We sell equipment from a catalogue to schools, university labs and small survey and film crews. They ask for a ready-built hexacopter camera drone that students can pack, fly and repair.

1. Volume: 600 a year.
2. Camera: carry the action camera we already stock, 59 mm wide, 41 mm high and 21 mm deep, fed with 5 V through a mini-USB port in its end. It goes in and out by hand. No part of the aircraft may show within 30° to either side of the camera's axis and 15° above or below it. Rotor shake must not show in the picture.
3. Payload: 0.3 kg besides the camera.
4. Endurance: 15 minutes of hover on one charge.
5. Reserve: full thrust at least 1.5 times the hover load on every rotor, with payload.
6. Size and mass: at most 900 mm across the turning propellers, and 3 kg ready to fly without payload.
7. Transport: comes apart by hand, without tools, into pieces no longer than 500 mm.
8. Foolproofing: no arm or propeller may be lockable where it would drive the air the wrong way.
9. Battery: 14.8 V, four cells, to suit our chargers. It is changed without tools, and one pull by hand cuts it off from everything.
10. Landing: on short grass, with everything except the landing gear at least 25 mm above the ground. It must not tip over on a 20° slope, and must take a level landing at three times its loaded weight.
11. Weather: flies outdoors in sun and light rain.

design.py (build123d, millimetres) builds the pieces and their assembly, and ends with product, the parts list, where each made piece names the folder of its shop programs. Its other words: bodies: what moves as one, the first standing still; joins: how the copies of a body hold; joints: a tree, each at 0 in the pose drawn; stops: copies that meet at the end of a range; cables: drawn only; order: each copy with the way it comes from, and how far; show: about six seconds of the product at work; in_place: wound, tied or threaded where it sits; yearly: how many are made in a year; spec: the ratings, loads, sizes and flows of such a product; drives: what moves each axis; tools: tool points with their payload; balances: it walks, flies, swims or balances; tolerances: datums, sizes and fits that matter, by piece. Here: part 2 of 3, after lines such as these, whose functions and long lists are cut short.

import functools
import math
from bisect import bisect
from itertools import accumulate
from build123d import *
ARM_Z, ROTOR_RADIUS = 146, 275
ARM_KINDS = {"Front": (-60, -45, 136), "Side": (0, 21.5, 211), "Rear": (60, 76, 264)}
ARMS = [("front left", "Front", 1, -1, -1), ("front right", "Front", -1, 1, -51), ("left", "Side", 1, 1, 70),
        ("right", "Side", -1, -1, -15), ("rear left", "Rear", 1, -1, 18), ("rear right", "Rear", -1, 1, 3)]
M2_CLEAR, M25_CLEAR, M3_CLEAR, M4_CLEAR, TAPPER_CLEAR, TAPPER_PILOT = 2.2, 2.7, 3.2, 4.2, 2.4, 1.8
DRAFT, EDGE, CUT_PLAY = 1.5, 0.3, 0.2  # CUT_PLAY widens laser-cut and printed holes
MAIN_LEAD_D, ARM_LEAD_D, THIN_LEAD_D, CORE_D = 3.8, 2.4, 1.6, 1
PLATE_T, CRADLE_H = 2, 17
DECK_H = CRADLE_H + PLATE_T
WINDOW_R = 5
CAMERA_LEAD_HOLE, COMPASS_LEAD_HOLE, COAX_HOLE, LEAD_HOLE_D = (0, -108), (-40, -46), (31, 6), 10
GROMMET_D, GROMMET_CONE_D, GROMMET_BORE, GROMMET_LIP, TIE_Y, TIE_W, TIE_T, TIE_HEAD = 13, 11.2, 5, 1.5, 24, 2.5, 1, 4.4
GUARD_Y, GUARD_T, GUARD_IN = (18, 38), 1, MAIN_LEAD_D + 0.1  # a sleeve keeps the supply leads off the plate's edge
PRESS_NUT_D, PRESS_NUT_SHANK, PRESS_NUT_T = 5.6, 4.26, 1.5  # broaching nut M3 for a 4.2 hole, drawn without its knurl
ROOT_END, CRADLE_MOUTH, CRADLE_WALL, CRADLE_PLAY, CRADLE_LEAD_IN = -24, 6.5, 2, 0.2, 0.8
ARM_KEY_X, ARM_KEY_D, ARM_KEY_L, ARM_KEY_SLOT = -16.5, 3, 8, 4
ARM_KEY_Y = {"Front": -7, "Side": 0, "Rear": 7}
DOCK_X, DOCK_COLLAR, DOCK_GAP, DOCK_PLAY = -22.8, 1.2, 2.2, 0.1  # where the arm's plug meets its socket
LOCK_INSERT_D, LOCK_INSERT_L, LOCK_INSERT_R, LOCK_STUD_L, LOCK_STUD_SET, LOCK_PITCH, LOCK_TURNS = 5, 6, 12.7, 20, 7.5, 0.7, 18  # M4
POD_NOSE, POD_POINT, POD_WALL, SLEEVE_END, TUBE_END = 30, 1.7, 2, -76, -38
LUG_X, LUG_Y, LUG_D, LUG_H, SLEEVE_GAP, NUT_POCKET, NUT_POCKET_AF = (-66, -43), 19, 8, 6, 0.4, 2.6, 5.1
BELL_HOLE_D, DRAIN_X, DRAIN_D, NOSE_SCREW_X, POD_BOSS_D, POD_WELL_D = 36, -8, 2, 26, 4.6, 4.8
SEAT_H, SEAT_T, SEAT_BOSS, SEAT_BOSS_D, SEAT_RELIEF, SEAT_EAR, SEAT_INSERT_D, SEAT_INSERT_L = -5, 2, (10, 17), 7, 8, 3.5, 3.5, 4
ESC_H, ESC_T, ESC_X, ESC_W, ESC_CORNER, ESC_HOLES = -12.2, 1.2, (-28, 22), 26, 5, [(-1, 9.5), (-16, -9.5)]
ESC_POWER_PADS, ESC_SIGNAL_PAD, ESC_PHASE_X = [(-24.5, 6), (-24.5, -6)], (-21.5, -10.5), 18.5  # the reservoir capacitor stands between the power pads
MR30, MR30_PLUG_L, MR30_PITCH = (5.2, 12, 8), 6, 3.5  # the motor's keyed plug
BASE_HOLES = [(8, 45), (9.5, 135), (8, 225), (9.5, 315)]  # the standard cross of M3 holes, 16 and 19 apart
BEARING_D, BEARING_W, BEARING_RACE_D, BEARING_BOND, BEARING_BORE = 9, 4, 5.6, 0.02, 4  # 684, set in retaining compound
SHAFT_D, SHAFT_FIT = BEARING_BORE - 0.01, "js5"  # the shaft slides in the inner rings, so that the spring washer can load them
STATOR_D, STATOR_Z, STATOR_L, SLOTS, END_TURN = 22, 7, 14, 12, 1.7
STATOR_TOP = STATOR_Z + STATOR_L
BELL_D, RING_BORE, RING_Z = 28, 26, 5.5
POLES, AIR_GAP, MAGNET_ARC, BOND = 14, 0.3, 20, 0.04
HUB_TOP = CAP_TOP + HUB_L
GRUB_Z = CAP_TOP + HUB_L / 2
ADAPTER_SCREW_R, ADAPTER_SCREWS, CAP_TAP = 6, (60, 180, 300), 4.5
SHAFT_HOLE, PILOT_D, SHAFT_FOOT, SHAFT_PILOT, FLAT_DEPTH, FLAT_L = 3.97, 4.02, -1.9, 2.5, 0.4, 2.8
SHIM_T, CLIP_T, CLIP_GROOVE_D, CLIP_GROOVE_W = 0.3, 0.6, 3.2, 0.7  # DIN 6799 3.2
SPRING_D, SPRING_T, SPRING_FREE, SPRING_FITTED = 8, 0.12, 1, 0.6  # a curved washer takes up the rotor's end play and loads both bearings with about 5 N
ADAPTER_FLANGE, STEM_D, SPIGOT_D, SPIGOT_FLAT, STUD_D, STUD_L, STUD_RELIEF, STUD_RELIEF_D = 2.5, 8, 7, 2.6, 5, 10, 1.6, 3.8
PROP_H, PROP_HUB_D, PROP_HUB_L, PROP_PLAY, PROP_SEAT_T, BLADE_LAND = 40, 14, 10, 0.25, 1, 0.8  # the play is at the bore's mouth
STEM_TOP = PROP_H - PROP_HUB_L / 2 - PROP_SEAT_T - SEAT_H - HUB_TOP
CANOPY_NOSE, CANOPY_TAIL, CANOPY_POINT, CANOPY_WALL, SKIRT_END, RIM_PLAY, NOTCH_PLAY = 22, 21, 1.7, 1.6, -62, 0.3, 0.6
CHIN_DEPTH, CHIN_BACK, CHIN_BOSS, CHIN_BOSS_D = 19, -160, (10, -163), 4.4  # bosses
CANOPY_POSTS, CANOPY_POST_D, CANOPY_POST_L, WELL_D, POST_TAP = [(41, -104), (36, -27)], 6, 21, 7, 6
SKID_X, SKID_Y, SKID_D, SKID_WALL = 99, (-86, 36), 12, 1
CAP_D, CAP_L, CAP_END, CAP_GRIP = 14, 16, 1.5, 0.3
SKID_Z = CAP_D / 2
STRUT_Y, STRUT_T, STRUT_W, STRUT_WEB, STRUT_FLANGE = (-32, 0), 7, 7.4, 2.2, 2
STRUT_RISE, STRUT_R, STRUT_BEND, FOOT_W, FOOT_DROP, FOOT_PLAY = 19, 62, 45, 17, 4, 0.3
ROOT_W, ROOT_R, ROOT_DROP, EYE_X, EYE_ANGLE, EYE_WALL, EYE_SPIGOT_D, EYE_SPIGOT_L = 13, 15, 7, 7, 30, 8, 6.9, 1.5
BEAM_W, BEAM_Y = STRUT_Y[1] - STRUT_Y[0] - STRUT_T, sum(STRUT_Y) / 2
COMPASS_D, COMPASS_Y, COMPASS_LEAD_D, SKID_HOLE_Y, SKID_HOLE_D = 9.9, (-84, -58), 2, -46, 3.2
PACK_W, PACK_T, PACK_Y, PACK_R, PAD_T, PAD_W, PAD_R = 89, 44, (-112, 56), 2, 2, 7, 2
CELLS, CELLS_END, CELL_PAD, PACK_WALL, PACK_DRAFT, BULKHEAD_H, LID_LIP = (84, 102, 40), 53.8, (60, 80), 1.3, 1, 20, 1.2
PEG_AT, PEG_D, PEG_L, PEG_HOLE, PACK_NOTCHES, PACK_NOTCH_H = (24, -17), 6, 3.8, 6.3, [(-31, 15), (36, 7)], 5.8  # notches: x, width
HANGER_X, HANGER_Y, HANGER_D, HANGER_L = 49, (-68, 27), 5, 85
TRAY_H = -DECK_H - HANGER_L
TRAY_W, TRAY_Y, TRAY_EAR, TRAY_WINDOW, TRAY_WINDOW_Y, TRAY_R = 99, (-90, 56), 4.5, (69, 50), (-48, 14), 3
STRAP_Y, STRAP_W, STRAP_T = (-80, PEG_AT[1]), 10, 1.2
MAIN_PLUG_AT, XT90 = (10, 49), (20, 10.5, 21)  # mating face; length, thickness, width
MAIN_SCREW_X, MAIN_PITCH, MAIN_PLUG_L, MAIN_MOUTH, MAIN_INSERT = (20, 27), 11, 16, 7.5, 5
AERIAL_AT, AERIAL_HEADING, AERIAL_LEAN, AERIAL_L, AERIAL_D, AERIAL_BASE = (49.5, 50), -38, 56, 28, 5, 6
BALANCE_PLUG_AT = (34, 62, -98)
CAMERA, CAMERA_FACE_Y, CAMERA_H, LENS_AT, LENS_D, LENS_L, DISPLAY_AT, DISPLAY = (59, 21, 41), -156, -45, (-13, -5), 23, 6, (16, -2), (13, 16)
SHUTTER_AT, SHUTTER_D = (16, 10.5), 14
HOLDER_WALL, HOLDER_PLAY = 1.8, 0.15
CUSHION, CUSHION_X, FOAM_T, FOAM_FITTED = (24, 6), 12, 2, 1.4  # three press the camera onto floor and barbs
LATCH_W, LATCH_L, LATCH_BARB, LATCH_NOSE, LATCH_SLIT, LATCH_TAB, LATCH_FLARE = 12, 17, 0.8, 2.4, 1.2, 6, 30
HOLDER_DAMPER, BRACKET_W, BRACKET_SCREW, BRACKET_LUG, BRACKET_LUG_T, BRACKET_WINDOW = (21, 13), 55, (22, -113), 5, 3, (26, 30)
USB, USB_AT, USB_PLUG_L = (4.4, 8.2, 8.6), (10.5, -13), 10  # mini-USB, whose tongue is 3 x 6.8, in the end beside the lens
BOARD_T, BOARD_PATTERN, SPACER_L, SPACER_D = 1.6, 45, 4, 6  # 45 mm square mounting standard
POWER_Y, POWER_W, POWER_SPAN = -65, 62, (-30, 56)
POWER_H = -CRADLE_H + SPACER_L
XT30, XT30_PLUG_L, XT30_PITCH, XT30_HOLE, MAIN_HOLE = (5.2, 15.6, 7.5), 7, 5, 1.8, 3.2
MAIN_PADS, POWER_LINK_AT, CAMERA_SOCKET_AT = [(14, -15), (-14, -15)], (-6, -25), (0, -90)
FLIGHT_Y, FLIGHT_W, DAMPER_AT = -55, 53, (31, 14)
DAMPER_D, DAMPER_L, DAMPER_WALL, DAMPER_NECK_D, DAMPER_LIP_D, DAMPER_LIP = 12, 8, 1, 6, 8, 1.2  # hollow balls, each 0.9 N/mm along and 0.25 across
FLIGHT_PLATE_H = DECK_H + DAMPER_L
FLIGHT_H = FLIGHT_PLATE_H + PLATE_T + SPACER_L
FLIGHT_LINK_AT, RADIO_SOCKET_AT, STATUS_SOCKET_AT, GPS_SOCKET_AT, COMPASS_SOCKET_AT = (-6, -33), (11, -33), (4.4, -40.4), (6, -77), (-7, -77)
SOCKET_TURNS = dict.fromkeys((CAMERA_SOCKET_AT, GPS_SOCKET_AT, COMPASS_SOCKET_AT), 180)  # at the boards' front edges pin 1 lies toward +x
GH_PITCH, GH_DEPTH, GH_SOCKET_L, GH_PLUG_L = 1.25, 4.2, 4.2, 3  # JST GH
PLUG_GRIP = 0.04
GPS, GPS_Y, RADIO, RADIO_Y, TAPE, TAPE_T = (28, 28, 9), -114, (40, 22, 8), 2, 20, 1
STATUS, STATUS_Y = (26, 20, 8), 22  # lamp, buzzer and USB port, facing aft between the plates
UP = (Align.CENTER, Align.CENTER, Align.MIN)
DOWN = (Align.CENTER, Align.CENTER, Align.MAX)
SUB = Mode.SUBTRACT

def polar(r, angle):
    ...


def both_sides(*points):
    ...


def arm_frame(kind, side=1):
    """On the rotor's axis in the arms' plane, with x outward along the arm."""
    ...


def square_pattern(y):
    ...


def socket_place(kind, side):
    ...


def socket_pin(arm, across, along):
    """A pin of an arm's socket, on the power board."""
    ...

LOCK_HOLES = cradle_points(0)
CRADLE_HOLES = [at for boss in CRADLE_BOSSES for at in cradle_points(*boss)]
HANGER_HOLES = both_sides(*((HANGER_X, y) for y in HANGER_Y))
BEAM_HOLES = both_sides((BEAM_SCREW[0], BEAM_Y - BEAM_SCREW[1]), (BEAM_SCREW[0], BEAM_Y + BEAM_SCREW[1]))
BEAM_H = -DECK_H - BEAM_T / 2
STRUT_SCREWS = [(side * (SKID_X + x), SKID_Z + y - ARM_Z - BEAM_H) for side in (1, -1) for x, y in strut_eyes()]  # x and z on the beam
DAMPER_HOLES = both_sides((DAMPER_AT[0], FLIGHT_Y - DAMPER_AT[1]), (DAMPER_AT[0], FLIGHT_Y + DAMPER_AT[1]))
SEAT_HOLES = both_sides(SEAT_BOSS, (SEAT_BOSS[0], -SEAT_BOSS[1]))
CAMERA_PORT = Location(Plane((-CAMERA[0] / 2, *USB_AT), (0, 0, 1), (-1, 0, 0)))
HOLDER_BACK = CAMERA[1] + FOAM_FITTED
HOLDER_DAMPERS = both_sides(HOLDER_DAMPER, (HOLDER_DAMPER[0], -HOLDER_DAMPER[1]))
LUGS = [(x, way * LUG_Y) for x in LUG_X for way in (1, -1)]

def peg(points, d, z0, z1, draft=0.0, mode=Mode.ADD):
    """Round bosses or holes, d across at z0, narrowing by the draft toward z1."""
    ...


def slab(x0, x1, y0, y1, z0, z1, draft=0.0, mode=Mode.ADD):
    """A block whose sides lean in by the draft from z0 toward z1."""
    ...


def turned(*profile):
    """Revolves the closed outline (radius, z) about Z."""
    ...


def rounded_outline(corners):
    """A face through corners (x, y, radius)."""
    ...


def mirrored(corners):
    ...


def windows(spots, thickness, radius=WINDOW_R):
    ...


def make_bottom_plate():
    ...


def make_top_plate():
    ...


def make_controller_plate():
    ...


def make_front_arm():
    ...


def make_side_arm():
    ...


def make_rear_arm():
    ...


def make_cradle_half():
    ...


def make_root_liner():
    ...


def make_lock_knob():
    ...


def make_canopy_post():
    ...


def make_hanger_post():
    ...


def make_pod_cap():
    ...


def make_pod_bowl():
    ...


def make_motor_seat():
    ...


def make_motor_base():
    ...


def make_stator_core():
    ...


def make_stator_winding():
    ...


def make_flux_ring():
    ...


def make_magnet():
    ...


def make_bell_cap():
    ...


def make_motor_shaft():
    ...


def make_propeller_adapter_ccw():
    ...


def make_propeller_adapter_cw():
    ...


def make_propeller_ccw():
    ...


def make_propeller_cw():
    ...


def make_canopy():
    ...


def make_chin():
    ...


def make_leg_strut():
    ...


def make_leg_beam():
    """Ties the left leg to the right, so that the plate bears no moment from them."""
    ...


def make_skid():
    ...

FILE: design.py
# Tray, pack and camera frame

def make_tray():
    half, waist, ear, (front, rear) = TRAY_W / 2, PACK_W / 2, HANGER_X + TRAY_EAR, TRAY_Y
    notch, r = STRAP_W / 2 + 1.8, 1.6
    flank = [(half, front, 1.5), (half, STRAP_Y[0] - notch, 1.5), (waist, STRAP_Y[0] - notch, r), (waist, STRAP_Y[0] + notch, r),
             (ear, STRAP_Y[0] + notch, TRAY_R), (ear, HANGER_Y[0] + 4, TRAY_R), (half, HANGER_Y[0] + 12, TRAY_R),
             (half, STRAP_Y[1] - notch, r), (waist, STRAP_Y[1] - notch, r), (waist, STRAP_Y[1] + notch, r), (half, STRAP_Y[1] + notch, r),
             (half, HANGER_Y[1] - 12, TRAY_R), (ear, HANGER_Y[1] - 4, TRAY_R), (ear + 1.5, rear, 5)]
    with BuildPart() as tray:
        extrude(rounded_outline(mirrored(flank)), PLATE_T, dir=(0, 0, 1))
        windows([(0, y, *TRAY_WINDOW) for y in TRAY_WINDOW_Y], PLATE_T, TRAY_R)
        peg(HANGER_HOLES + [(x, MAIN_PLUG_AT[1]) for x in MAIN_SCREW_X], M25_CLEAR, 0, PLATE_T, mode=SUB)
        peg(both_sides(AERIAL_AT), M4_CLEAR, 0, PLATE_T, mode=SUB)
        peg(both_sides(PEG_AT), PEG_HOLE, 0, PLATE_T, mode=SUB)
    return tray.part


def make_pack_pad():
    with BuildPart() as pad:
        with BuildSketch():
            RectangleRounded(PAD_W, PACK_Y[1] - TRAY_Y[0] - 6, PAD_R)
        extrude(amount=PAD_T)
    return pad.part


def pack_section(inset, z=0):
    with BuildSketch(Plane.XY.offset(z)) as outline:
        with Locations((0, sum(PACK_Y) / 2)):
            RectangleRounded(PACK_W - 2 * inset, PACK_Y[1] - PACK_Y[0] - 2 * inset, max(PACK_R + 1 - inset, 0.5))
    return outline.sketch


def pack_case_outside():
    """The case lies upside down, its rim on z = 0."""
    floor = PACK_T - PACK_WALL
    with BuildPart() as outside:
        extrude(pack_section(0), floor, taper=PACK_DRAFT)
        fillet(outside.edges().group_by(Axis.Z)[-1], PACK_R)
        peg(both_sides(PEG_AT), PEG_D, floor, floor + PEG_L, 1)
        chamfer(outside.edges().group_by(Axis.Z)[-1], EDGE)
    return outside.part


def pack_case_room():
    floor, bulkhead = PACK_T - 2 * PACK_WALL, CELLS_END - CELLS[1] - 0.3
    with BuildPart() as room:
        extrude(pack_section(PACK_WALL), floor, taper=PACK_DRAFT)
        fillet(room.edges().group_by(Axis.Z)[-1], PACK_R - PACK_WALL)
        slab(-PACK_W, PACK_W, bulkhead - PACK_WALL, bulkhead + 0.1, floor + 1, floor - BULKHEAD_H, 0.6, SUB)
        peg(both_sides(PEG_AT), PEG_D - 2 * PACK_WALL, floor - 1, floor + PEG_L, 1)
        for x, width in PACK_NOTCHES:
            slab(-x - width / 2, -x + width / 2, PACK_Y[1] - 3, PACK_Y[1] + 1, -1, PACK_NOTCH_H, 3)
    return room.part


def make_pack_case():
    with BuildPart() as tub:
        add(pack_case_outside())
        add(pack_case_room(), mode=SUB)
    return tub.part


def make_pack_lid():
    with BuildPart() as lid:
        extrude(pack_section(0), PACK_WALL, taper=PACK_DRAFT)
        extrude(pack_section(PACK_WALL + 0.05), -LID_LIP, taper=3)
        extrude(pack_section(PACK_WALL + LID_LIP, -LID_LIP), LID_LIP, taper=3, mode=SUB)
    return lid.part


def holes_along_y(points, d, y0, y1):
    with Locations(*(Location((x, y0, z), (-90, 0, 0)) for x, z in points)):
        Cylinder(d / 2, y1 - y0, align=UP, mode=SUB)


def make_camera_holder():
    """About the middle of the camera's face."""
    (width, _, height), wall, back = CAMERA, HOLDER_WALL, HOLDER_BACK
    x, floor, roof = width / 2 + HOLDER_PLAY, -height / 2, height / 2 + FOAM_FITTED
    tip, (out, on) = width / 2 - LATCH_BARB, polar(LATCH_TAB, 90 - LATCH_FLARE)
    latch = [(x, 0), (tip, 0), (tip, -0.4), (x + 0.2, -LATCH_NOSE), (x + 0.2 + out, -LATCH_NOSE - on), (x + wall + out, 0.9 - LATCH_NOSE - on), (x + wall, 0.9 - LATCH_NOSE), (x + wall, 0)]
    nuts = [(u, y - CAMERA_FACE_Y) for u, y in CRADLE_HOLES if abs(u) < x]
    with BuildPart() as holder:
        for grown, radius, depth, mode in ((wall, 3, back + PLATE_T, Mode.ADD), (0, 1.2, back, SUB)):
            with BuildSketch(Plane.XZ):
                with Locations((0, (floor + roof) / 2)):
                    RectangleRounded(2 * (x + grown), roof - floor + 2 * grown, radius)
            extrude(amount=-depth, mode=mode)
        slab(-7, 7, back, back + PLATE_T, floor + 5, roof - 5, mode=SUB)
        holes_along_y(HOLDER_DAMPERS, DAMPER_NECK_D, back, back + PLATE_T)
        peg([SHUTTER_AT], SHUTTER_D, floor, floor - wall, mode=SUB)
        peg(nuts, PRESS_NUT_D + 4, roof, roof + wall, mode=SUB)
        with Locations(CAMERA_PORT):
            Box(USB[0] + 2, USB[1] + 3, 2 * wall, align=UP, mode=SUB)
        for way in (1, -1):
            slit = way * (LATCH_W + LATCH_SLIT) / 2
            slab(-width, width, 0, LATCH_L, slit - LATCH_SLIT / 2, slit + LATCH_SLIT / 2, mode=SUB)
            with BuildSketch():
                Polygon(*[(way * u, y) for u, y in latch][::way], align=None)
            extrude(amount=LATCH_W / 2, both=True)
    return holder.part


def make_camera_bracket():
    """About the middle of the camera's face. On its four dampers the holder rings at about 30 Hz"""
    face, deck, half = HOLDER_BACK + PLATE_T + DAMPER_L, -DECK_H - CAMERA_H, BRACKET_W / 2
    foot, screws = -HOLDER_DAMPER[1] - DAMPER_D / 2 - 0.5, both_sides((BRACKET_SCREW[0], BRACKET_SCREW[1] - CAMERA_FACE_Y))
    rear = screws[0][1] + BRACKET_LUG
    with BuildPart() as bracket:
        with BuildSketch(Plane.XZ.offset(-face)):
            with Locations((0, (deck + foot) / 2)):
                Rectangle(BRACKET_W, deck - foot)
                RectangleRounded(*BRACKET_WINDOW, WINDOW_R, mode=SUB)
        extrude(amount=-PLATE_T)
        for way in (1, -1):
            slab(way * (BRACKET_SCREW[0] - BRACKET_LUG), way * half, face, rear, deck - BRACKET_LUG_T, deck)
            with BuildSketch(Plane.YZ.offset(way * half)):
                Polygon((face, -HOLDER_DAMPER[1]), (face + PLATE_T, -HOLDER_DAMPER[1]), (rear, deck - BRACKET_LUG_T), (face, deck - BRACKET_LUG_T), align=None)
            extrude(amount=-way * PLATE_T)
        holes_along_y(HOLDER_DAMPERS, DAMPER_NECK_D, face, face + PLATE_T)
        peg(screws, M3_CLEAR + CUT_PLAY, deck - BRACKET_LUG_T, deck, mode=SUB)
    return bracket.part


# Circuit boards, bare

def make_speed_controller():
    (x0, x1), y, c = ESC_X, ESC_W / 2, ESC_CORNER
    with BuildPart() as board:
        with BuildSketch():
            Polygon((x0 + c, -y), (x1 - c, -y), (x1, c - y), (x1, y - c), (x1 - c, y), (x0 + c, y), (x0, y - c), (x0, c - y), align=None)
        extrude(amount=ESC_T)
        peg(ESC_HOLES, TAPPER_CLEAR, 0, ESC_T, mode=SUB)
    return board.part


def make_power_board():
    with BuildPart() as board:
        with BuildSketch():
            with Locations((0, sum(POWER_SPAN) / 2)):
                RectangleRounded(POWER_W, POWER_SPAN[1] - POWER_SPAN[0], 3)
        extrude(amount=BOARD_T)
        peg(square_pattern(0), M3_CLEAR, 0, BOARD_T, mode=SUB)
        peg([(x, y - POWER_Y) for x, y in MAIN_PADS], MAIN_HOLE, 0, BOARD_T, mode=SUB)
        peg([socket_pin(arm, 0, along) for arm in range(len(ARMS)) for along in (0, -XT30_PITCH)], XT30_HOLE, 0, BOARD_T, mode=SUB)
    return board.part


def make_flight_controller():
    with BuildPart() as board:
        with BuildSketch():
            RectangleRounded(FLIGHT_W, FLIGHT_W, 3)
        extrude(amount=BOARD_T)
        peg(square_pattern(0), M3_CLEAR, 0, BOARD_T, mode=SUB)
    return board.part


# Bought parts

def hex_socket(across, top, depth):
    extrude(Face(Wire.make_polygon([(*polar(across / math.sqrt(3), 60 * k), top) for k in range(6)])), depth, dir=(0, 0, -1), mode=SUB)


def shank(d, length):
    return [(0, -length), (0.38 * d, -length), (d / 2, 0.12 * d - length), (d / 2, 0)]


def button_screw(d, length):
    head, high, key = {2.5: (4.7, 1.4, 1.5), 3: (5.7, 1.65, 2), 4: (7.6, 2.2, 2.5)}[d]
    with BuildPart() as screw:
        turned(*shank(d, length), (head / 2, 0), (head / 2, 0.15 * high), (0.455 * head, 0.4 * high), (0.35 * head, 0.75 * high), (0.21 * head, high), (0, high))
        hex_socket(key, high, 0.6 * high)
    return screw.part


def cap_screw(d, length):
    head, key = {2: (3.8, 1.5), 2.5: (4.5, 2), 3: (5.5, 2.5)}[d]
    with BuildPart() as screw:
        turned(*shank(d, length), (head / 2, 0), (head / 2, 0.9 * d), (0.46 * head, d), (0, d))
        hex_socket(key, d, 0.55 * d)
    return screw.part


def tapping_screw(length):
    d, head, high = 2.2, 4.2, 1.83
    with BuildPart() as screw:
        turned((0, -length), (0.1 * d, -length), (d / 2, 0.8 * d - length), (d / 2, 0), (head / 2, 0), (head / 2, 0.58 * high), (head / 3, high), (0, high))
        with Locations((0, 0, high)):
            Box(0.5 * head, 0.12 * head, 0.5 * high, align=DOWN, mode=SUB)
            Box(0.12 * head, 0.5 * head, 0.5 * high, align=DOWN, mode=SUB)
    return screw.part


def grub_screw(d, length):
    with BuildPart() as screw:
        turned(*shank(d, length), (0, 0))
        hex_socket(d / 2, 0, 1.9)
    return screw.part


def nut(d, locking=True):
    across, body, high = {2: (4, 1.6, 2.2), 2.5: (5, 2, 2.75), 3: (5.5, 2.4, 4), 4: (7, 2.2, 2.2), 5: (8, 4.7, 6.2)}[d]
    with BuildPart() as hexagon:
        with BuildSketch():
            RegularPolygon(across / 2, 6, major_radius=False)
        extrude(amount=body)
        if locking:
            turned((0, body), (0.47 * across, body), (0.47 * across, high - 0.4), (0.4 * across, high), (0, high))
        peg([(0, 0)], d, 0, high, mode=SUB)
    return hexagon.part


def ring(bore, d, length, z=0):
    with BuildPart() as sleeve:
        turned((bore / 2, z), (d / 2, z), (d / 2, z + length), (bore / 2, z + length))
    return sleeve.part


def bearing_ring(outer):
    air = 0.02 * outer
    face, race, balls = (BEARING_D if outer else BEARING_BORE) / 2, BEARING_RACE_D / 2 + air, BEARING_RACE_D / 2 - 0.4 + air
    low, high = BEARING_W / 4 + air, 3 * BEARING_W / 4 - air
    with BuildPart() as race_ring:
        turned((face, 0), (race, 0), (race, low), (balls, low), (balls, high), (race, high), (race, BEARING_W), (face, BEARING_W))
    return race_ring.part


def make_e_clip():
    with BuildPart() as clip:
        turned((CLIP_GROOVE_D / 2, 0), (3.5, 0), (3.5, CLIP_T), (CLIP_GROOVE_D / 2, CLIP_T))
        slab(0, 4, -1.4, 1.4, 0, CLIP_T, mode=SUB)
    return clip.part


def make_bearing_spring():
    """Drawn at its free height."""
    rise = SPRING_FREE - SPRING_T
    with BuildPart() as washer:
        with BuildSketch(Plane.XZ):
            with BuildLine():
                for z in (0, SPRING_T):
                    ThreePointArc((-SPRING_D / 2, z + rise), (0, z), (SPRING_D / 2, z + rise))
                for x in (SPRING_D / 2, -SPRING_D / 2):
                    Line((x, rise), (x, SPRING_FREE))
            make_face()
        extrude(amount=SPRING_D, both=True)
        peg([(0, 0)], SPRING_D - 0.1, 0, SPRING_FREE, mode=Mode.INTERSECT)
        peg([(0, 0)], BEARING_BORE + 0.2, 0, SPRING_FREE, mode=SUB)
    return washer.part


def make_damper():
    """Its lips are drawn through holes in two sheets."""
    r, neck, lip, middle, end = DAMPER_D / 2, DAMPER_NECK_D / 2, DAMPER_LIP_D / 2, DAMPER_L / 2, -PLATE_T - DAMPER_LIP
    lower = [(lip, DAMPER_WALL), (neck / 2, DAMPER_WALL), (neck / 2, end), (neck - 0.3, end), (lip, -PLATE_T - 0.3), (lip, -PLATE_T), (neck, -PLATE_T), (neck, 0), (lip + 0.5, 0)]
    upper = [(x, DAMPER_L - z) for x, z in lower]
    with BuildPart() as damper:
        with BuildSketch(Plane.XZ):
            with BuildLine():
                Polyline(*lower)
                Polyline(*upper)
                ThreePointArc(lower[-1], (r, middle), upper[-1])
                ThreePointArc(lower[0], (r - DAMPER_WALL, middle), upper[0])
            make_face()
        revolve(axis=Axis.Z)
    return damper.part


def press_nut(height):
    with BuildPart() as insert:
        turned((1.5, -PRESS_NUT_T), (PRESS_NUT_SHANK / 2, -PRESS_NUT_T), (PRESS_NUT_SHANK / 2, 0), (PRESS_NUT_D / 2, 0), (PRESS_NUT_D / 2, height), (1.5, height))
    return insert.part


def make_lock_stud():
    with BuildPart() as stud:
        turned((0, 0), (1.5, 0), (2, 0.5), (2, LOCK_STUD_L - 0.5), (1.5, LOCK_STUD_L), (0, LOCK_STUD_L))
    return stud.part


def make_arm_key():
    r = ARM_KEY_D / 2
    with BuildPart() as key:
        turned((0, 0), (r - EDGE, 0), (r, EDGE), (r, ARM_KEY_L - EDGE), (r - EDGE, ARM_KEY_L), (0, ARM_KEY_L))
    return key.part


def make_skid_cap():
    with BuildPart() as cap:
        Cylinder(CAP_D / 2, CAP_L + CAP_END, align=UP)
        fillet(cap.edges().sort_by(Axis.Z)[-1], CAP_END)
        peg([(0, 0)], SKID_D - CAP_GRIP, 0, CAP_L, mode=SUB)
    return cap.part


def make_grommet():
    """Pushed in by its cone; its split is left out"""
    r, neck, bore, top = GROMMET_D / 2, LEAD_HOLE_D / 2, GROMMET_BORE / 2, PLATE_T + GROMMET_LIP
    with BuildPart() as grommet:
        turned((bore, -GROMMET_LIP), (neck - 0.5, -GROMMET_LIP), (GROMMET_CONE_D / 2, 0), (neck, 0), (neck, PLATE_T), (r, PLATE_T), (r, PLATE_T + 0.5), (neck, top), (bore, top))
    return grommet.part


def round_the_leads(grown, below):
    """An outline round both supply leads, from the plate's upper face."""
    half, top = GUARD_IN + grown, GUARD_T + GUARD_IN + grown
    return Plane.XZ * rounded_outline(mirrored([(half, below, 0.3 + grown), (half, top, GUARD_IN / 2 + grown)]))


def make_lead_guard():
    with BuildPart() as guard:
        extrude(round_the_leads(GUARD_T, 0), (GUARD_Y[1] - GUARD_Y[0]) / 2, both=True)
        extrude(round_the_leads(0, GUARD_T), GUARD_Y[1] - GUARD_Y[0], both=True, mode=SUB)
    return guard.part


def make_cable_tie():
    """Round the guard and through the plate."""
    with BuildPart() as tie:
        extrude(round_the_leads(GUARD_T + TIE_T, -PLATE_T - TIE_T), TIE_W / 2, both=True)
        extrude(round_the_leads(GUARD_T, -PLATE_T), TIE_W, both=True, mode=SUB)
        with Locations((0, 0, GUARD_IN + 2 * GUARD_T)):
            Box(TIE_HEAD, TIE_HEAD, TIE_HEAD, align=UP)
    return tie.part


def case(width, length, height, radius):
    with BuildPart() as box:
        Box(width, length, height, align=UP)
        fillet(box.edges(), radius)
    return box.part


def foam(width, length, thickness):
    with BuildPart() as sheet:
        Box(width, length, thickness, align=UP)
    return sheet.part


def make_compass():
    with BuildPart() as unit:
        Cylinder(COMPASS_D / 2, COMPASS_Y[1] - COMPASS_Y[0], align=UP)
        chamfer(unit.edges().filter_by(GeomType.CIRCLE), 0.5)
    return unit.part


def make_status_unit():
    (_, length, height), aft = STATUS, Plane.XZ.offset(-STATUS[1] / 2)
    with BuildPart() as unit:
        add(case(*STATUS, 1))
        with BuildSketch(aft):
            with Locations((-5, height / 2)):
                Rectangle(USB[1] - 1.4, USB[0] - 1.4)
        extrude(amount=length / 3, mode=SUB)
        with BuildSketch(aft):
            with Locations((6, height / 2)):
                Circle(2.5)
        extrude(amount=-1)
    return unit.part


def make_satellite_receiver():
    with BuildPart() as unit:
        Box(*GPS[:2], GPS[2] - 4, align=UP)
        slab(-12.5, 12.5, -12.5, 12.5, GPS[2] - 4, GPS[2])
        peg([(0, 2)], 2, GPS[2], GPS[2] + 0.5)
    return unit.part


def make_strap():
    with BuildPart() as strap:
        with BuildSketch(Plane.XZ):
            RectangleRounded(PACK_W + 2 * STRAP_T, PACK_T + PAD_T + PLATE_T + 2 * STRAP_T, STRAP_T + 0.1)
            Rectangle(PACK_W, PACK_T + PAD_T + PLATE_T, mode=SUB)
        extrude(amount=STRAP_W / 2, both=True)
    return strap.part


def make_camera():
    width, depth, height = CAMERA
    with BuildPart() as camera:
        with BuildSketch(Plane.XZ):
            RectangleRounded(width, height, 2)
        extrude(amount=-depth)
        with BuildSketch(Plane.XZ):
            with Locations(DISPLAY_AT):
                Rectangle(*DISPLAY)
        extrude(amount=-0.8, mode=SUB)
        with BuildSketch(Plane.XZ):
            with Locations((DISPLAY_AT[0], height / 2 - 7)):
                Circle(4.5)
        extrude(amount=0.8)
        peg([SHUTTER_AT], SHUTTER_D, -height / 2, 0.8 - height / 2, mode=SUB)
        extrude(CAMERA_PORT * keyed_nose(*USB[:2], 0), 0.7 * USB[2], dir=(1, 0, 0), mode=SUB)
    return camera.part


def make_camera_lens():
    r = LENS_D / 2
    with BuildPart() as lens:
        turned((0, 0), (r, 0), (r, LENS_L - 1), (r - 1, LENS_L), (r - 3, LENS_L), (r - 3.5, LENS_L - 1), (r - 6, LENS_L - 0.2), (r - 9, LENS_L + 0.3), (0, LENS_L + 0.4))
    return lens.part


def make_camera_display():
    with BuildPart() as display:
        Box(*DISPLAY, 0.6, align=UP)
    return display.part


def make_camera_button():
    with BuildPart() as button:
        Cylinder(SHUTTER_D / 2 - 0.1, 0.7, align=DOWN)
    return button.part


def socket(thickness, width, length):
    """A connector's housing with a mouth that one cut corner keys."""
    with BuildPart() as housing:
        Box(thickness, width, length, align=UP)
        extrude(keyed_nose(thickness, width, length), 0.7 * length, dir=(0, 0, -1), mode=SUB)
    return housing.part


def keyed_nose(thickness, width, z):
    x, y = thickness / 2 - 0.7, width / 2 - 0.7
    return Face(Wire.make_polygon([(-x, -y, z), (x, -y, z), (x, y - x, z), (0, y, z), (-x, y, z)]))


def plug(thickness, width, socket_length, length):
    with BuildPart() as housing:
        Box(thickness, width, length, align=UP)
        chamfer(housing.edges().group_by(Axis.Z)[-1], 0.5)
        extrude(keyed_nose(thickness + PLUG_GRIP, width + PLUG_GRIP, 0), 0.7 * socket_length - 0.2, dir=(0, 0, -1))
    return housing.part


def collared(body, face, way):
    """An XT30 housing for a notch in a wall: two pairs of collars, from its mating face back."""
    half, side = XT30[0] / 2, XT30[1] / 2
    with BuildPart() as housing:
        add(body)
        for z in (face, face + way * (DOCK_COLLAR + DOCK_GAP)):
            for x in (half, -half - DOCK_COLLAR):
                slab(x, x + DOCK_COLLAR, -side, side, z, z + way * DOCK_COLLAR)
    return housing.part


def gh_width(pins):
    return GH_PITCH * (pins - 1) + 4.5


def make_main_socket():
    length, thickness, width = XT90
    with BuildPart() as housing:
        Box(thickness, width, length, align=UP)
        extrude(keyed_nose(thickness - 1, width - 1, length), MAIN_MOUTH, dir=(0, 0, -1), mode=SUB)
        with Locations(*(Location((thickness / 2, 0, length + MAIN_PLUG_AT[0] - x), (0, -90, 0)) for x in MAIN_SCREW_X)):
            Cylinder(1.25, MAIN_INSERT, align=UP, mode=SUB)
    return housing.part


def make_main_plug():
    _, thickness, width = XT90
    with BuildPart() as housing:
        Box(thickness - 0.4, width - 0.4, MAIN_PLUG_L, align=UP)
        chamfer(housing.edges().group_by(Axis.Z)[-1], 1)
        extrude(keyed_nose(thickness - 1 + PLUG_GRIP, width - 1 + PLUG_GRIP, 0), MAIN_MOUTH - 0.2, dir=(0, 0, -1))
    return housing.part


def make_aerial():
    with BuildPart() as aerial:
        turned((0, -5), (2, -5), (2, 0), (4, 0), (4, AERIAL_BASE), (3, AERIAL_BASE + 3), (0, AERIAL_BASE + 3))
        with BuildPart(mode=Mode.PRIVATE) as whip:
            turned((0, 0), (AERIAL_D / 2, 0), (AERIAL_D / 2 - 0.7, AERIAL_L - 1), (1, AERIAL_L), (0, AERIAL_L))
        add(Pos(0, 0, AERIAL_BASE - 1) * Rot(0, AERIAL_LEAN, 0) * whip.part)
    return aerial.part


# Where the pieces stand

FLIP = Rot(180, 0, 0)
FRAME = Pos(0, 0, ARM_Z)
PODS = [FRAME * Pos(0, 0, -CRADLE_PLAY / 2) * arm_frame(kind, side) for _, kind, side, *_ in ARMS]  # drawn down onto the cradles' floors
MOTORS = [pod * Pos(0, 0, SEAT_H) for pod in PODS]
ROTORS = [Pos(motor.position) * Rot(0, 0, arm[4]) for motor, arm in zip(MOTORS, ARMS)]
ROOTS = [pod * Pos(-ARM_KINDS[arm[1]][2], 0) for pod, arm in zip(PODS, ARMS)]
CRADLES = [root * Pos(0, 0, CRADLE_PLAY / 2) for root in ROOTS]
# Plug and socket of a clockwise arm lie the other way up, so that their key lets an arm home only in a cradle of its own spin
DOCKS = [root * Location(Plane((DOCK_X, 0, 0), (0, arm[3], 0), (1, 0, 0))) for root, arm in zip(ROOTS, ARMS)]
SOCKETS = [FRAME * Pos(x, y, POWER_H + BOARD_T) * Rot(0, 0, heading) for x, y, heading in (socket_place(kind, side) for _, kind, side, *_ in ARMS)]
SKIDS = [Pos(side * SKID_X, 0, SKID_Z) for side in (1, -1)]
FEET = [skid * Pos(0, y) * Rot(0, 0, turn) for skid, turn in zip(SKIDS, (0, 180)) for y in STRUT_Y]
PACK_H = TRAY_H + PAD_T
LID_H, CELLS_Y = PACK_H + PACK_T - PACK_WALL, CELLS_END - CELLS[1] / 2
MAIN_H = TRAY_H - PLATE_T - XT90[1] / 2
MAIN = FRAME * Pos(*MAIN_PLUG_AT, MAIN_H) * Location(Plane((0, 0, 0), (0, 0, 1), (-1, 0, 0)))
CAMERA_FACE = FRAME * Pos(0, CAMERA_FACE_Y, CAMERA_H)
# signal sockets by their number of pins: place, and the level of the board's upper face
SIGNAL_SOCKETS = {10: [(POWER_LINK_AT, POWER_H + BOARD_T), (FLIGHT_LINK_AT, FLIGHT_H + BOARD_T)],
                  6: [(STATUS_SOCKET_AT, FLIGHT_H + BOARD_T)],
                  4: [(CAMERA_SOCKET_AT, POWER_H + BOARD_T), *((at, FLIGHT_H + BOARD_T) for at in (RADIO_SOCKET_AT, GPS_SOCKET_AT, COMPASS_SOCKET_AT))]}


def level(points, h, turn=Rot(0, 0, 0)):
    return [FRAME * Pos(x, y, h) * turn for x, y in points]


def each(frames, points, z, turn=Rot(0, 0, 0)):
    return [frame * Pos(x, y, z) * turn for frame in frames for x, y in points]


def signal_places(pins, lift=0):
    return [FRAME * Pos(*at, h + lift) * Rot(0, 0, 90 + SOCKET_TURNS.get(at, 0)) for at, h in SIGNAL_SOCKETS[pins]]


if __name__ == "__main__":
    arms = {"Front": make_front_arm(), "Side": make_side_arm(), "Rear": make_rear_arm()}
    cradle_half, liner, knob, stud, pod_cap, pod_bowl = make_cradle_half(), make_root_liner(), make_lock_knob(), make_lock_stud(), make_pod_cap(), make_pod_bowl()
    seat, base, core, winding, speed_controller = make_motor_seat(), make_motor_base(), make_stator_core(), make_stator_winding(), make_speed_controller()
    bell_cap, flux_ring, magnet, shaft, bearing_spring = make_bell_cap(), make_flux_ring(), make_magnet(), make_motor_shaft(), make_bearing_spring()
    adapters = {1: make_propeller_adapter_ccw(), -1: make_propeller_adapter_cw()}
    propellers, e_clip, shim, prop_washer = {1: make_propeller_ccw(), -1: make_propeller_cw()}, make_e_clip(), ring(BEARING_BORE + 0.05, BEARING_RACE_D, SHIM_T), ring(5.3, 10, 1)
    outer_ring, inner_ring, spacer = bearing_ring(True), bearing_ring(False), ring(M3_CLEAR, SPACER_D, SPACER_L)
    strut, skid, skid_cap, grommet, plate_nut, standoff = make_leg_strut(), make_skid(), make_skid_cap(), make_grommet(), press_nut(PRESS_NUT_T), press_nut(SPACER_L)
    lock_insert, seat_insert, prop_seat = ring(4, LOCK_INSERT_D, LOCK_INSERT_L, -LOCK_INSERT_L), ring(2.5, SEAT_INSERT_D, SEAT_INSERT_L, -SEAT_INSERT_L), ring(7.1, 13, PROP_SEAT_T)
    hanger, canopy_post, pad, strap, aerial, damper = make_hanger_post(), make_canopy_post(), make_pack_pad(), make_strap(), make_aerial(), make_damper()
    tape, cushion, arm_key = foam(TAPE, TAPE, TAPE_T), foam(*CUSHION, FOAM_T), make_arm_key()
    m3x6, m3x8, m3x12, m4x16, m25x6 = (button_screw(*size) for size in ((3, 6), (3, 8), (3, 12), (4, 16), (2.5, 6)))
    m3x40, m2x6, m2x20, m25x16, grub = cap_screw(3, 40), cap_screw(2, 6), cap_screw(2, 20), cap_screw(2.5, 16), grub_screw(2.5, 6)
    tapper, long_tapper = tapping_screw(6.5), tapping_screw(9.5)
    m2_nut, m25_nut, m3_nut, m4_nut, m5_nut = nut(2), nut(2.5), nut(3), nut(4, False), nut(5)
    arm_socket, arm_plug, motor_socket, motor_plug = socket(*XT30), plug(*XT30, XT30_PLUG_L), socket(*MR30), plug(*MR30, MR30_PLUG_L)
    dock_socket, root_plug = collared(arm_socket, XT30[2], -1), collared(arm_plug, 0, 1)
    gh_sockets = {pins: socket(GH_DEPTH, gh_width(pins), GH_SOCKET_L) for pins in SIGNAL_SOCKETS}
    gh_plugs = {pins: plug(GH_DEPTH, gh_width(pins), GH_SOCKET_L, GH_PLUG_L) for pins in SIGNAL_SOCKETS}

    axis, bearing_levels, prop_top = [(0, 0)], (0, STATOR_TOP - BEARING_W), HUB_TOP + STEM_TOP + PROP_SEAT_T + PROP_HUB_L
    posts, post_top, camera_back = both_sides(*CANOPY_POSTS), DECK_H + CANOPY_POST_L, CAMERA_FACE * Pos(0, HOLDER_BACK) * Rot(90, 0, 0)
    assembly = Compound(children=[
        FRAME * Pos(0, 0, -DECK_H) * make_bottom_plate(),  # Bottom plate-1
        FRAME * Pos(0, 0, CRADLE_H) * make_top_plate(),  # Top plate-1
        *[pod * arms["Front"] for pod in PODS[0:2]],  # Front arm
        *[pod * arms["Side"] for pod in PODS[2:4]],  # Side arm
        *[pod * arms["Rear"] for pod in PODS[4:6]],  # Rear arm
        *[root * FLIP * liner for root in ROOTS],  # Root liner
        *[at * lock_insert for at in each(ROOTS, axis, -LOCK_INSERT_R, FLIP)],  # Lock insert
        *[dock * root_plug for dock in DOCKS],  # Root plug
        *[dock * Pos(0, 0, -XT30[2]) * dock_socket for dock in DOCKS],  # Dock socket
        *[at * turn * cradle_half for turn in (FLIP, Pos()) for at in CRADLES],  # Cradle half
        *[at * Pos(ARM_KEY_X, ARM_KEY_Y[arm[1]], CRADLE_H - ARM_KEY_L) * arm_key for at, arm in zip(CRADLES, ARMS)],  # Arm key
        *[at * m3x40 for at in level(CRADLE_HOLES, DECK_H)],  # Cradle screw
        *[at * plate_nut for at in level(CRADLE_HOLES, -DECK_H, FLIP)],  # Cradle nut
        *[at * stud for at in level(LOCK_HOLES, -DECK_H - LOCK_STUD_SET)],  # Lock stud
        *[at * knob for at in level(LOCK_HOLES, -DECK_H, FLIP)],  # Lock knob
        *[pod * FLIP * pod_bowl for pod in PODS],  # Pod bowl
        *[pod * pod_cap for pod in PODS],  # Pod cap
        *[at * m25x16 for at in each(PODS, LUGS, LUG_H)],  # Sleeve screw
        *[at * m25_nut for at in each(PODS, LUGS, -LUG_H, FLIP)],  # Sleeve nut
        *[at * long_tapper for at in each(PODS, [(NOSE_SCREW_X, 0)], POD_WALL)],  # Nose screw
        *[at * speed_controller for at in each(PODS, axis, ESC_H)],  # Speed controller
        *[at * tapper for at in each(PODS, ESC_HOLES, ESC_H + ESC_T)],  # Controller screw
        *[at * seat for at in each(MOTORS, axis, -SEAT_T)],  # Motor seat
        *[at * seat_insert for at in each(MOTORS, SEAT_HOLES, -SEAT_T)],  # Seat insert
        *[at * m25x6 for at in each(MOTORS, SEAT_HOLES, 0)],  # Seat screw
        *[at * motor_socket for at in each(PODS, [(ESC_PHASE_X, 0)], ESC_H + ESC_T)],  # Motor socket
        *[at * motor_plug for at in each(PODS, [(ESC_PHASE_X, 0)], ESC_H + ESC_T + MR30[2])],  # Motor plug
        *[at * m3x6 for at in each(MOTORS, [polar(*hole) for hole in BASE_HOLES], -SEAT_T, FLIP)],  # Motor screw
        *[motor * base for motor in MOTORS],  # Motor base
        *[at * core for at in each(MOTORS, axis, STATOR_Z)],  # Stator core
        *[at * winding for at in each(MOTORS, axis, STATOR_Z)],  # Stator winding
        *[motor * Pos(0, 0, z) * outer_ring for motor in MOTORS for z in bearing_levels],  # Bearing outer ring
        *[motor * Pos(0, 0, z) * inner_ring for motor in MOTORS for z in bearing_levels],  # Bearing inner ring
        *[rotor * shaft for rotor in ROTORS],  # Motor shaft
        *[rotor * Pos(0, 0, z) * shim for rotor in ROTORS for z in (-SHIM_T, STATOR_TOP)],  # Shim
        *[at * bearing_spring for at in each(ROTORS, axis, STATOR_TOP + SHIM_T)],  # Bearing spring
        *[at * e_clip for at in each(ROTORS, axis, -SHIM_T - CLIP_T)],  # E-clip
        *[rotor * bell_cap for rotor in ROTORS],  # Bell cap
        *[rotor * Pos(SHAFT_D / 2 - FLAT_DEPTH + 6, 0, GRUB_Z) * Rot(0, 90, 0) * grub for rotor in ROTORS],  # Grub screw
        *[at * flux_ring for at in each(ROTORS, axis, RING_Z)],  # Flux ring
        *[rotor * Pos(0, 0, STATOR_Z) * Rot(0, 0, 360 * k / POLES) * magnet for rotor in ROTORS for k in range(POLES)],  # Magnet
        *[rotor * Pos(0, 0, HUB_TOP) * adapters[1] for rotor, arm in zip(ROTORS, ARMS) if arm[3] > 0],  # Propeller adapter CCW
        *[rotor * Pos(0, 0, HUB_TOP) * adapters[-1] for rotor, arm in zip(ROTORS, ARMS) if arm[3] < 0],  # Propeller adapter CW
        *[at * m2x6 for at in each(ROTORS, [polar(ADAPTER_SCREW_R, angle) for angle in ADAPTER_SCREWS], HUB_TOP + ADAPTER_FLANGE)],  # Adapter screw
        *[at * prop_seat for at in each(ROTORS, axis, HUB_TOP + STEM_TOP)],  # Propeller seat
        *[rotor * Pos(0, 0, PROP_H - SEAT_H) * propellers[1] for rotor, arm in zip(ROTORS, ARMS) if arm[3] > 0],  # Propeller CCW
        *[rotor * Pos(0, 0, PROP_H - SEAT_H) * propellers[-1] for rotor, arm in zip(ROTORS, ARMS) if arm[3] < 0],  # Propeller CW
        *[at * prop_washer for at in each(ROTORS, axis, prop_top)],  # Propeller washer
        *[at * m5_nut for at in each(ROTORS, axis, prop_top + 1)],  # Propeller nut
        FRAME * make_canopy(),  # Canopy-1
        FRAME * Rot(0, 180, 0) * make_chin(),  # Chin-1
        *[at * long_tapper for at in level(both_sides(CHIN_BOSS), DECK_H)],  # Chin screw
        *[at * canopy_post for at in level(posts, DECK_H)],  # Canopy post
        *[at * m3x6 for at in level(posts, CRADLE_H, FLIP) + level(posts, post_top + CANOPY_WALL)],  # Canopy screw
        FRAME * Pos(0, BEAM_Y, BEAM_H) * make_leg_beam(),  # Leg beam-1
        *[at * m3x8 for at in level(BEAM_HOLES, -CRADLE_H)],  # Beam screw
        *[foot * Rot(90, 0, 0) * strut for foot in FEET],  # Leg strut
        *[FRAME * Pos(x, y + way * (STRUT_T / 2 + EYE_SPIGOT_L), BEAM_H + z) * Rot(-way * 90, 0, 0) * m4x16 for y, way in zip(STRUT_Y, (-1, 1)) for x, z in STRUT_SCREWS],  # Strut screw
        *[at * Location(Plane((0, 0, 0), (0, 1, 0), (1, 0, 0))) * skid for at in SKIDS],  # Skid
        SKIDS[1] * Pos(0, COMPASS_Y[1]) * Rot(90, 0, 0) * make_compass(),  # Compass-1
        *[at * Pos(0, y - way * CAP_L) * Rot(-way * 90, 0, 0) * skid_cap for at in SKIDS for y, way in zip(SKID_Y, (-1, 1))],  # Skid cap
        *[foot * Pos(FOOT_W / 2, 0) * Rot(0, 90, 0) * m2x20 for foot in FEET],  # Skid screw
        *[foot * Pos(-FOOT_W / 2, 0) * Rot(0, -90, 0) * m2_nut for foot in FEET],  # Skid nut
        *[at * hanger for at in level(HANGER_HOLES, TRAY_H)],  # Hanger post
        *[at * m25x6 for at in level(HANGER_HOLES, -CRADLE_H) + level(HANGER_HOLES, TRAY_H - PLATE_T, FLIP)],  # Hanger screw
        FRAME * Pos(0, 0, TRAY_H - PLATE_T) * make_tray(),  # Tray-1
        *[at * pad for at in level(both_sides((PACK_W / 2 - PAD_W / 2 - 2, (PACK_Y[1] + TRAY_Y[0]) / 2 - 2)), TRAY_H)],  # Pack pad
        FRAME * Pos(0, 0, LID_H) * Rot(0, 180, 0) * make_pack_case(),  # Pack case-1
        FRAME * Pos(0, 0, LID_H) * make_pack_lid(),  # Pack lid-1
        FRAME * Pos(0, CELLS_Y, PACK_H + PACK_WALL) * case(*CELLS, PACK_R),  # Battery pack-1
        FRAME * Pos(0, CELLS_Y, LID_H - FOAM_T) * foam(*CELL_PAD, FOAM_T),  # Cell pad-1
        *[at * strap for at in level([(0, y) for y in STRAP_Y], PACK_H + (PACK_T - PAD_T - PLATE_T) / 2)],  # Pack strap
        MAIN * Pos(0, 0, -XT90[0]) * make_main_socket(),  # Main socket-1
        MAIN * make_main_plug(),  # Main plug-1
        *[at * m25x6 for at in level([(x, MAIN_PLUG_AT[1]) for x in MAIN_SCREW_X], TRAY_H)],  # Socket screw
        FRAME * Pos(*BALANCE_PLUG_AT) * FLIP * case(15, 4, 6, 0.4),  # Balance plug-1
        *[FRAME * Pos(side * AERIAL_AT[0], AERIAL_AT[1], TRAY_H) * Rot(0, 0, 90 + side * (AERIAL_HEADING - 90)) * aerial for side in (1, -1)],  # Aerial
        *[at * m4_nut for at in level(both_sides(AERIAL_AT), TRAY_H - PLATE_T, FLIP)],  # Aerial nut
        CAMERA_FACE * make_camera_holder(),  # Camera holder-1
        CAMERA_FACE * make_camera_bracket(),  # Camera bracket-1
        *[at * plate_nut for at in level(both_sides(BRACKET_SCREW), -CRADLE_H)],  # Bracket nut
        *[at * m3x8 for at in level(both_sides(BRACKET_SCREW), -DECK_H - BRACKET_LUG_T, FLIP)],  # Bracket screw
        *[at * cushion for at in each([camera_back], both_sides((CUSHION_X, 0)), 0, Rot(0, 0, 90)) + each([CAMERA_FACE], [(0, CAMERA[1] / 2)], CAMERA[2] / 2 + FOAM_FITTED, FLIP)],  # Camera cushion
        CAMERA_FACE * make_camera(),  # Camera-1
        CAMERA_FACE * Pos(LENS_AT[0], 0, LENS_AT[1]) * Rot(90, 0, 0) * make_camera_lens(),  # Camera lens-1
        CAMERA_FACE * Pos(DISPLAY_AT[0], 0.8, DISPLAY_AT[1]) * Rot(90, 0, 0) * make_camera_display(),  # Camera display-1
        CAMERA_FACE * Pos(*SHUTTER_AT, 0.8 - CAMERA[2] / 2) * make_camera_button(),  # Camera button-1
        CAMERA_FACE * CAMERA_PORT * plug(*USB, USB_PLUG_L),  # Camera plug-1
        *[at * grommet for at in level([CAMERA_LEAD_HOLE, COMPASS_LEAD_HOLE], -DECK_H) + level(both_sides(COAX_HOLE), CRADLE_H)],  # Grommet
        FRAME * Pos(0, sum(GUARD_Y) / 2, -CRADLE_H) * make_lead_guard(),  # Lead guard-1
        FRAME * Pos(0, TIE_Y, -CRADLE_H) * make_cable_tie(),  # Cable tie-1
        FRAME * Pos(0, POWER_Y, POWER_H) * make_power_board(),  # Power board-1
        *[at * arm_socket for at in SOCKETS],  # Arm socket
        *[at * Pos(0, 0, XT30[2]) * arm_plug for at in SOCKETS],  # Arm plug
        *[at * damper for at in level(DAMPER_HOLES, DECK_H) + each([camera_back], HOLDER_DAMPERS, -PLATE_T - DAMPER_L)],  # Damper
        FRAME * Pos(0, FLIGHT_Y, FLIGHT_PLATE_H) * make_controller_plate(),  # Controller plate-1
        FRAME * Pos(0, FLIGHT_Y, FLIGHT_H) * make_flight_controller(),  # Flight controller-1
        *[at * standoff for at in level(square_pattern(POWER_Y), -CRADLE_H)],  # Board standoff
        *[at * m3x6 for at in level(square_pattern(POWER_Y), POWER_H + BOARD_T)],  # Standoff screw
        *[at * spacer for at in level(square_pattern(FLIGHT_Y), FLIGHT_H - SPACER_L)],  # Board spacer
        *[at * m3x12 for at in level(square_pattern(FLIGHT_Y), FLIGHT_PLATE_H, FLIP)],  # Board screw
        *[at * m3_nut for at in level(square_pattern(FLIGHT_Y), FLIGHT_H + BOARD_T)],  # Board nut
        *[at * gh_sockets[10] for at in signal_places(10)],  # Link socket
        *[at * gh_plugs[10] for at in signal_places(10, GH_SOCKET_L)],  # Link plug
        *[at * gh_sockets[6] for at in signal_places(6)],  # Status socket
        *[at * gh_plugs[6] for at in signal_places(6, GH_SOCKET_L)],  # Status plug
        *[at * gh_sockets[4] for at in signal_places(4)],  # Signal socket
        *[at * gh_plugs[4] for at in signal_places(4, GH_SOCKET_L)],  # Signal plug
        *[at * tape for at in level([(0, GPS_Y), (0, RADIO_Y)], DECK_H) + level([(0, STATUS_Y)], CRADLE_H, FLIP)],  # Foam tape
        FRAME * Pos(0, GPS_Y, DECK_H + TAPE_T) * make_satellite_receiver(),  # Satellite receiver-1
        FRAME * Pos(0, RADIO_Y, DECK_H + TAPE_T) * case(*RADIO, 1),  # Radio receiver-1
        FRAME * Pos(0, STATUS_Y, CRADLE_H - TAPE_T - STATUS[2]) * make_status_unit(),  # Status unit-1
    ])


# The product

ABOVE, BELOW, AHEAD, BEHIND = [0, 0, 1], [0, 0, -1], [0, -1, 0], [0, 1, 0]
CARBON = "phenolic laminate"
NYLON, RED, ALLOY = "PA6-GF30", "#a5121c plastic", "aluminium 6061-T6"
BLACK, SILVER, BLACK_STEEL = "#1b1e24 plastic", "#c3c8cd plastic", "blackened steel"
RED_DYE, BLACK_DYE = "#b3141e paint", "#17191d paint"  # dyed anodising


def copies(name, first, last=None):
    return [f"{name}-{k}" for k in range(first, (last or first) + 1)]


def of_arm(name, arm, count=1):
    """The copies of a piece that belong to arm 0 to 5."""
    return copies(name, arm * count + 1, (arm + 1) * count)


def tube_of(arm):
    return f"{ARMS[arm][1]} arm-{arm % 2 + 1}"


def handed(name, arm):
    spin = ARMS[arm][3]
    return f"{name} {'CCW' if spin > 0 else 'CW'}-{sum(other[3] == spin for other in ARMS[:arm + 1])}"


def spot(frame, x=0, y=0, z=0):
    return [round(v, 3) for v in (frame * Pos(x, y, z)).position]


def aim(frame, x=0, y=0, z=0):
    return [round(v, 5) for v in (frame * Pos(x, y, z)).position - frame.position]


def put(names, way, travel):
    return {"put": names if isinstance(names, list) else [names], "from": way, "travel": travel}


def made(name, material, finish, **more):
    return {name: {"folder": name.lower().replace(" ", "_"), "material": material, "finish": finish, **more}}


def bought(name, what, finish=BLACK_STEEL, **more):
    return {name: {"bought": what, "finish": finish, **more}}


def thread(d, pitch, start, end, male=False):
    return {"male": male, "d": d, "pitch": pitch, "from": list(start), "to": list(end)}


def rotor_copies(arm):
    counts = {"Motor shaft": 1, "Shim": 2, "Bearing spring": 1, "E-clip": 1, "Bell cap": 1, "Grub screw": 1, "Flux ring": 1, "Magnet": POLES, "Bearing inner ring": 2,
              "Adapter screw": 3, "Propeller seat": 1, "Propeller washer": 1, "Propeller nut": 1}
    return [*(copy for name, count in counts.items() for copy in of_arm(name, arm, count)), handed("Propeller adapter", arm), handed("Propeller", arm)]


def arm_copies(arm):
    counts = {"Root liner": 1, "Lock insert": 1, "Root plug": 1, "Pod bowl": 1, "Pod cap": 1, "Sleeve screw": 4, "Sleeve nut": 4, "Nose screw": 1, "Speed controller": 1,
              "Controller screw": 2, "Motor socket": 1, "Motor plug": 1, "Motor seat": 1, "Seat insert": 4, "Seat screw": 4, "Motor screw": 4, "Motor base": 1,
              "Stator core": 1, "Stator winding": 1, "Bearing outer ring": 2}
    return [tube_of(arm), *(copy for name, count in counts.items() for copy in of_arm(name, arm, count))]


def arm_bodies(arm):
    n, name = arm + 1, ARMS[arm][0]
    return {f"{name} arm": arm_copies(arm), f"{name} knob": [f"Lock knob-{n}", f"Lock stud-{n}"], f"{name} rotor": rotor_copies(arm)}


def arm_joints(arm):
    """With its knob out, an arm pulls off for transport or repair."""
    n, name, undone = arm + 1, ARMS[arm][0], -360 * LOCK_TURNS
    return [{"name": f"{name} arm", "type": "slide", "on": "frame", "moves": f"{name} arm", "at": spot(ROOTS[arm]), "axis": aim(ROOTS[arm], 1), "range": [0, ARM_DRAW],
             "comes_out": True, "after": {f"{name} knob": undone}, "holds_by": [tube_of(arm), f"Cradle half-{n}"]},
            {"name": f"{name} knob", "type": "screw", "on": f"{name} arm", "moves": f"{name} knob", "at": spot(ROOTS[arm], z=-DECK_H), "axis": ABOVE, "pitch": LOCK_PITCH,
             "range": [undone, 0], "comes_out": True, "holds_by": [f"Lock knob-{n}", "Bottom plate-1"]},
            {"name": f"{name} rotor", "type": "hinge", "on": f"{name} arm", "moves": f"{name} rotor", "at": spot(MOTORS[arm], z=STATOR_Z), "axis": ABOVE}]


def arm_joins(arm):
    n = arm + 1
    return [[f"Stator core-{n}", f"Motor base-{n}", "glue"], [f"Flux ring-{n}", f"Bell cap-{n}", "glue"], [f"Motor shaft-{n}", f"Bell cap-{n}", "press"],
            *([ring_copy, f"Motor base-{n}", "glue"] for ring_copy in of_arm("Bearing outer ring", arm, 2)),
            *([pole, f"Flux ring-{n}", "glue"] for pole in of_arm("Magnet", arm, POLES)),
            [f"Root liner-{n}", tube_of(arm), "glue"], [f"Root plug-{n}", f"Root liner-{n}", "glue"], [f"Lock stud-{n}", f"Lock knob-{n}", "glue"],
            [f"Arm key-{n}", f"Cradle half-{n + len(ARMS)}", "press"],
            [f"Lock insert-{n}", f"Root liner-{n}", "press"], *([insert, f"Pod bowl-{n}", "press"] for insert in of_arm("Seat insert", arm, 4)),  # pressed in hot
            [f"Motor socket-{n}", f"Speed controller-{n}", "solder"], [f"Arm socket-{n}", "Power board-1", "solder"],
            [f"Motor plug-{n}", f"Motor socket-{n}", "press"], [f"Arm plug-{n}", f"Arm socket-{n}", "press"]]  # held by sprung contacts


def arm_steps(arm):
    """Bell, motor, liner and arm are built on the bench, one after the other."""
    n, name, sideways = arm + 1, ARMS[arm][0], aim(ROTORS[arm], 1)
    bearing = [[f"Bearing outer ring-{k}", f"Bearing inner ring-{k}"] for k in (2 * n - 1, 2 * n)]
    return [
        {"group": f"{name} bell", "steps": [
            {"put": [f"Bell cap-{n}"]}, put(f"Flux ring-{n}", BELOW, 15), put(of_arm("Magnet", arm, POLES), BELOW, 25),
            put(handed("Propeller adapter", arm), ABOVE, 10), put(of_arm("Adapter screw", arm, 3), ABOVE, 45),
            put(f"Motor shaft-{n}", BELOW, 40), put(f"Grub screw-{n}", sideways, 15), put(f"Bearing spring-{n}", BELOW, 30), put(f"Shim-{2 * n}", BELOW, 30)]},
        {"group": f"{name} motor", "steps": [
            {"put": [f"Motor base-{n}"]}, put(bearing[0], BELOW, 10), put(bearing[1], ABOVE, 10), put([f"Stator core-{n}", f"Stator winding-{n}"], ABOVE, 25),
            put(f"@{name} bell", ABOVE, 35), put(f"Shim-{2 * n - 1}", BELOW, 8), put(f"E-clip-{n}", aim(ROTORS[arm], -1), 20),
            put(f"Motor seat-{n}", BELOW, 10), put(of_arm("Motor screw", arm, 4), BELOW, 12)]},
        {"group": f"{name} tube", "steps": [
            {"put": [f"Root liner-{n}"]}, put(f"Lock insert-{n}", BELOW, 10), put(f"Root plug-{n}", ABOVE, 20), put(tube_of(arm), aim(ROOTS[arm], 1), 40)]},
        {"group": f"{name} controller", "steps": [{"put": [f"Speed controller-{n}"]}, put(f"Motor socket-{n}", ABOVE, 10)]},
        {"group": f"{name} arm", "steps": [
            {"put": [f"Pod bowl-{n}"]}, put(of_arm("Seat insert", arm, 4), ABOVE, 15), put(f"@{name} controller", ABOVE, 25), put(of_arm("Controller screw", arm, 2), ABOVE, 25),
            put(f"@{name} motor", ABOVE, 20), put(of_arm("Seat screw", arm, 4), ABOVE, 45), put(f"Motor plug-{n}", ABOVE, 30), put(f"@{name} tube", ABOVE, 25),
            put(f"Pod cap-{n}", ABOVE, 70), put(of_arm("Sleeve screw", arm, 4), ABOVE, 30), put(of_arm("Sleeve nut", arm, 4), BELOW, 20), put(f"Nose screw-{n}", ABOVE, 30)]},
        {"group": f"{name} knob", "steps": [{"put": [f"Lock knob-{n}"]}, put(f"Lock stud-{n}", ABOVE, 10)]}]


def leg_steps():
    return [put(["Leg strut-1", "Leg strut-3"], AHEAD, 10), put(copies("Strut screw", 1, 4), AHEAD, 18),
            put(["Leg strut-2", "Leg strut-4"], BEHIND, 10), put(copies("Strut screw", 5, 8), BEHIND, 18), put(copies("Skid", 1, 2), AHEAD, 100),
            *(step for leg, out in enumerate((1, -1)) for step in (put(of_arm("Skid screw", leg, 2), [out, 0, 0], 25), put(of_arm("Skid nut", leg, 2), [-out, 0, 0], 10))),
            put("Compass-1", AHEAD, 30), put(["Skid cap-1", "Skid cap-3"], AHEAD, 20), put(["Skid cap-2", "Skid cap-4"], BEHIND, 20)]


def cable(d, colour, frame, *stations, body="frame"):
    """Stations: x, y, z and the direction there, in the frame given."""
    return {"d": d, "finish": f"{colour} rubber", "through": [[body, spot(frame, *s[:3]), aim(frame, *s[3:])] for s in stations]}


# An arm's three leads: size, colour, pad on the speed controller, place across the tube, and pin in the plugs
ARM_LEADS = [(ARM_LEAD_D, "red", ESC_POWER_PADS[0], ARM_LEAD_D / 2, XT30_PITCH), (ARM_LEAD_D, "black", ESC_POWER_PADS[1], -ARM_LEAD_D / 2, 0),
             (THIN_LEAD_D, "white", ESC_SIGNAL_PAD, -2 * ARM_LEAD_D, -XT30_PITCH)]
# From each dock to its plug on the power board: x, y, height, heading, and how far the row of leads has turned from upright to level
LEAD_WAYS = {"Front": [(10.5, -103, 7, 100, 0.5)], "Side": [(34, -92, 4, 172, 0.5), (22, -82, 9, 108, 1)], "Rear": [(46, -58, 5, 172, 0.5)]}
LEAD_R, ARM_DRAW = 7.5, 45
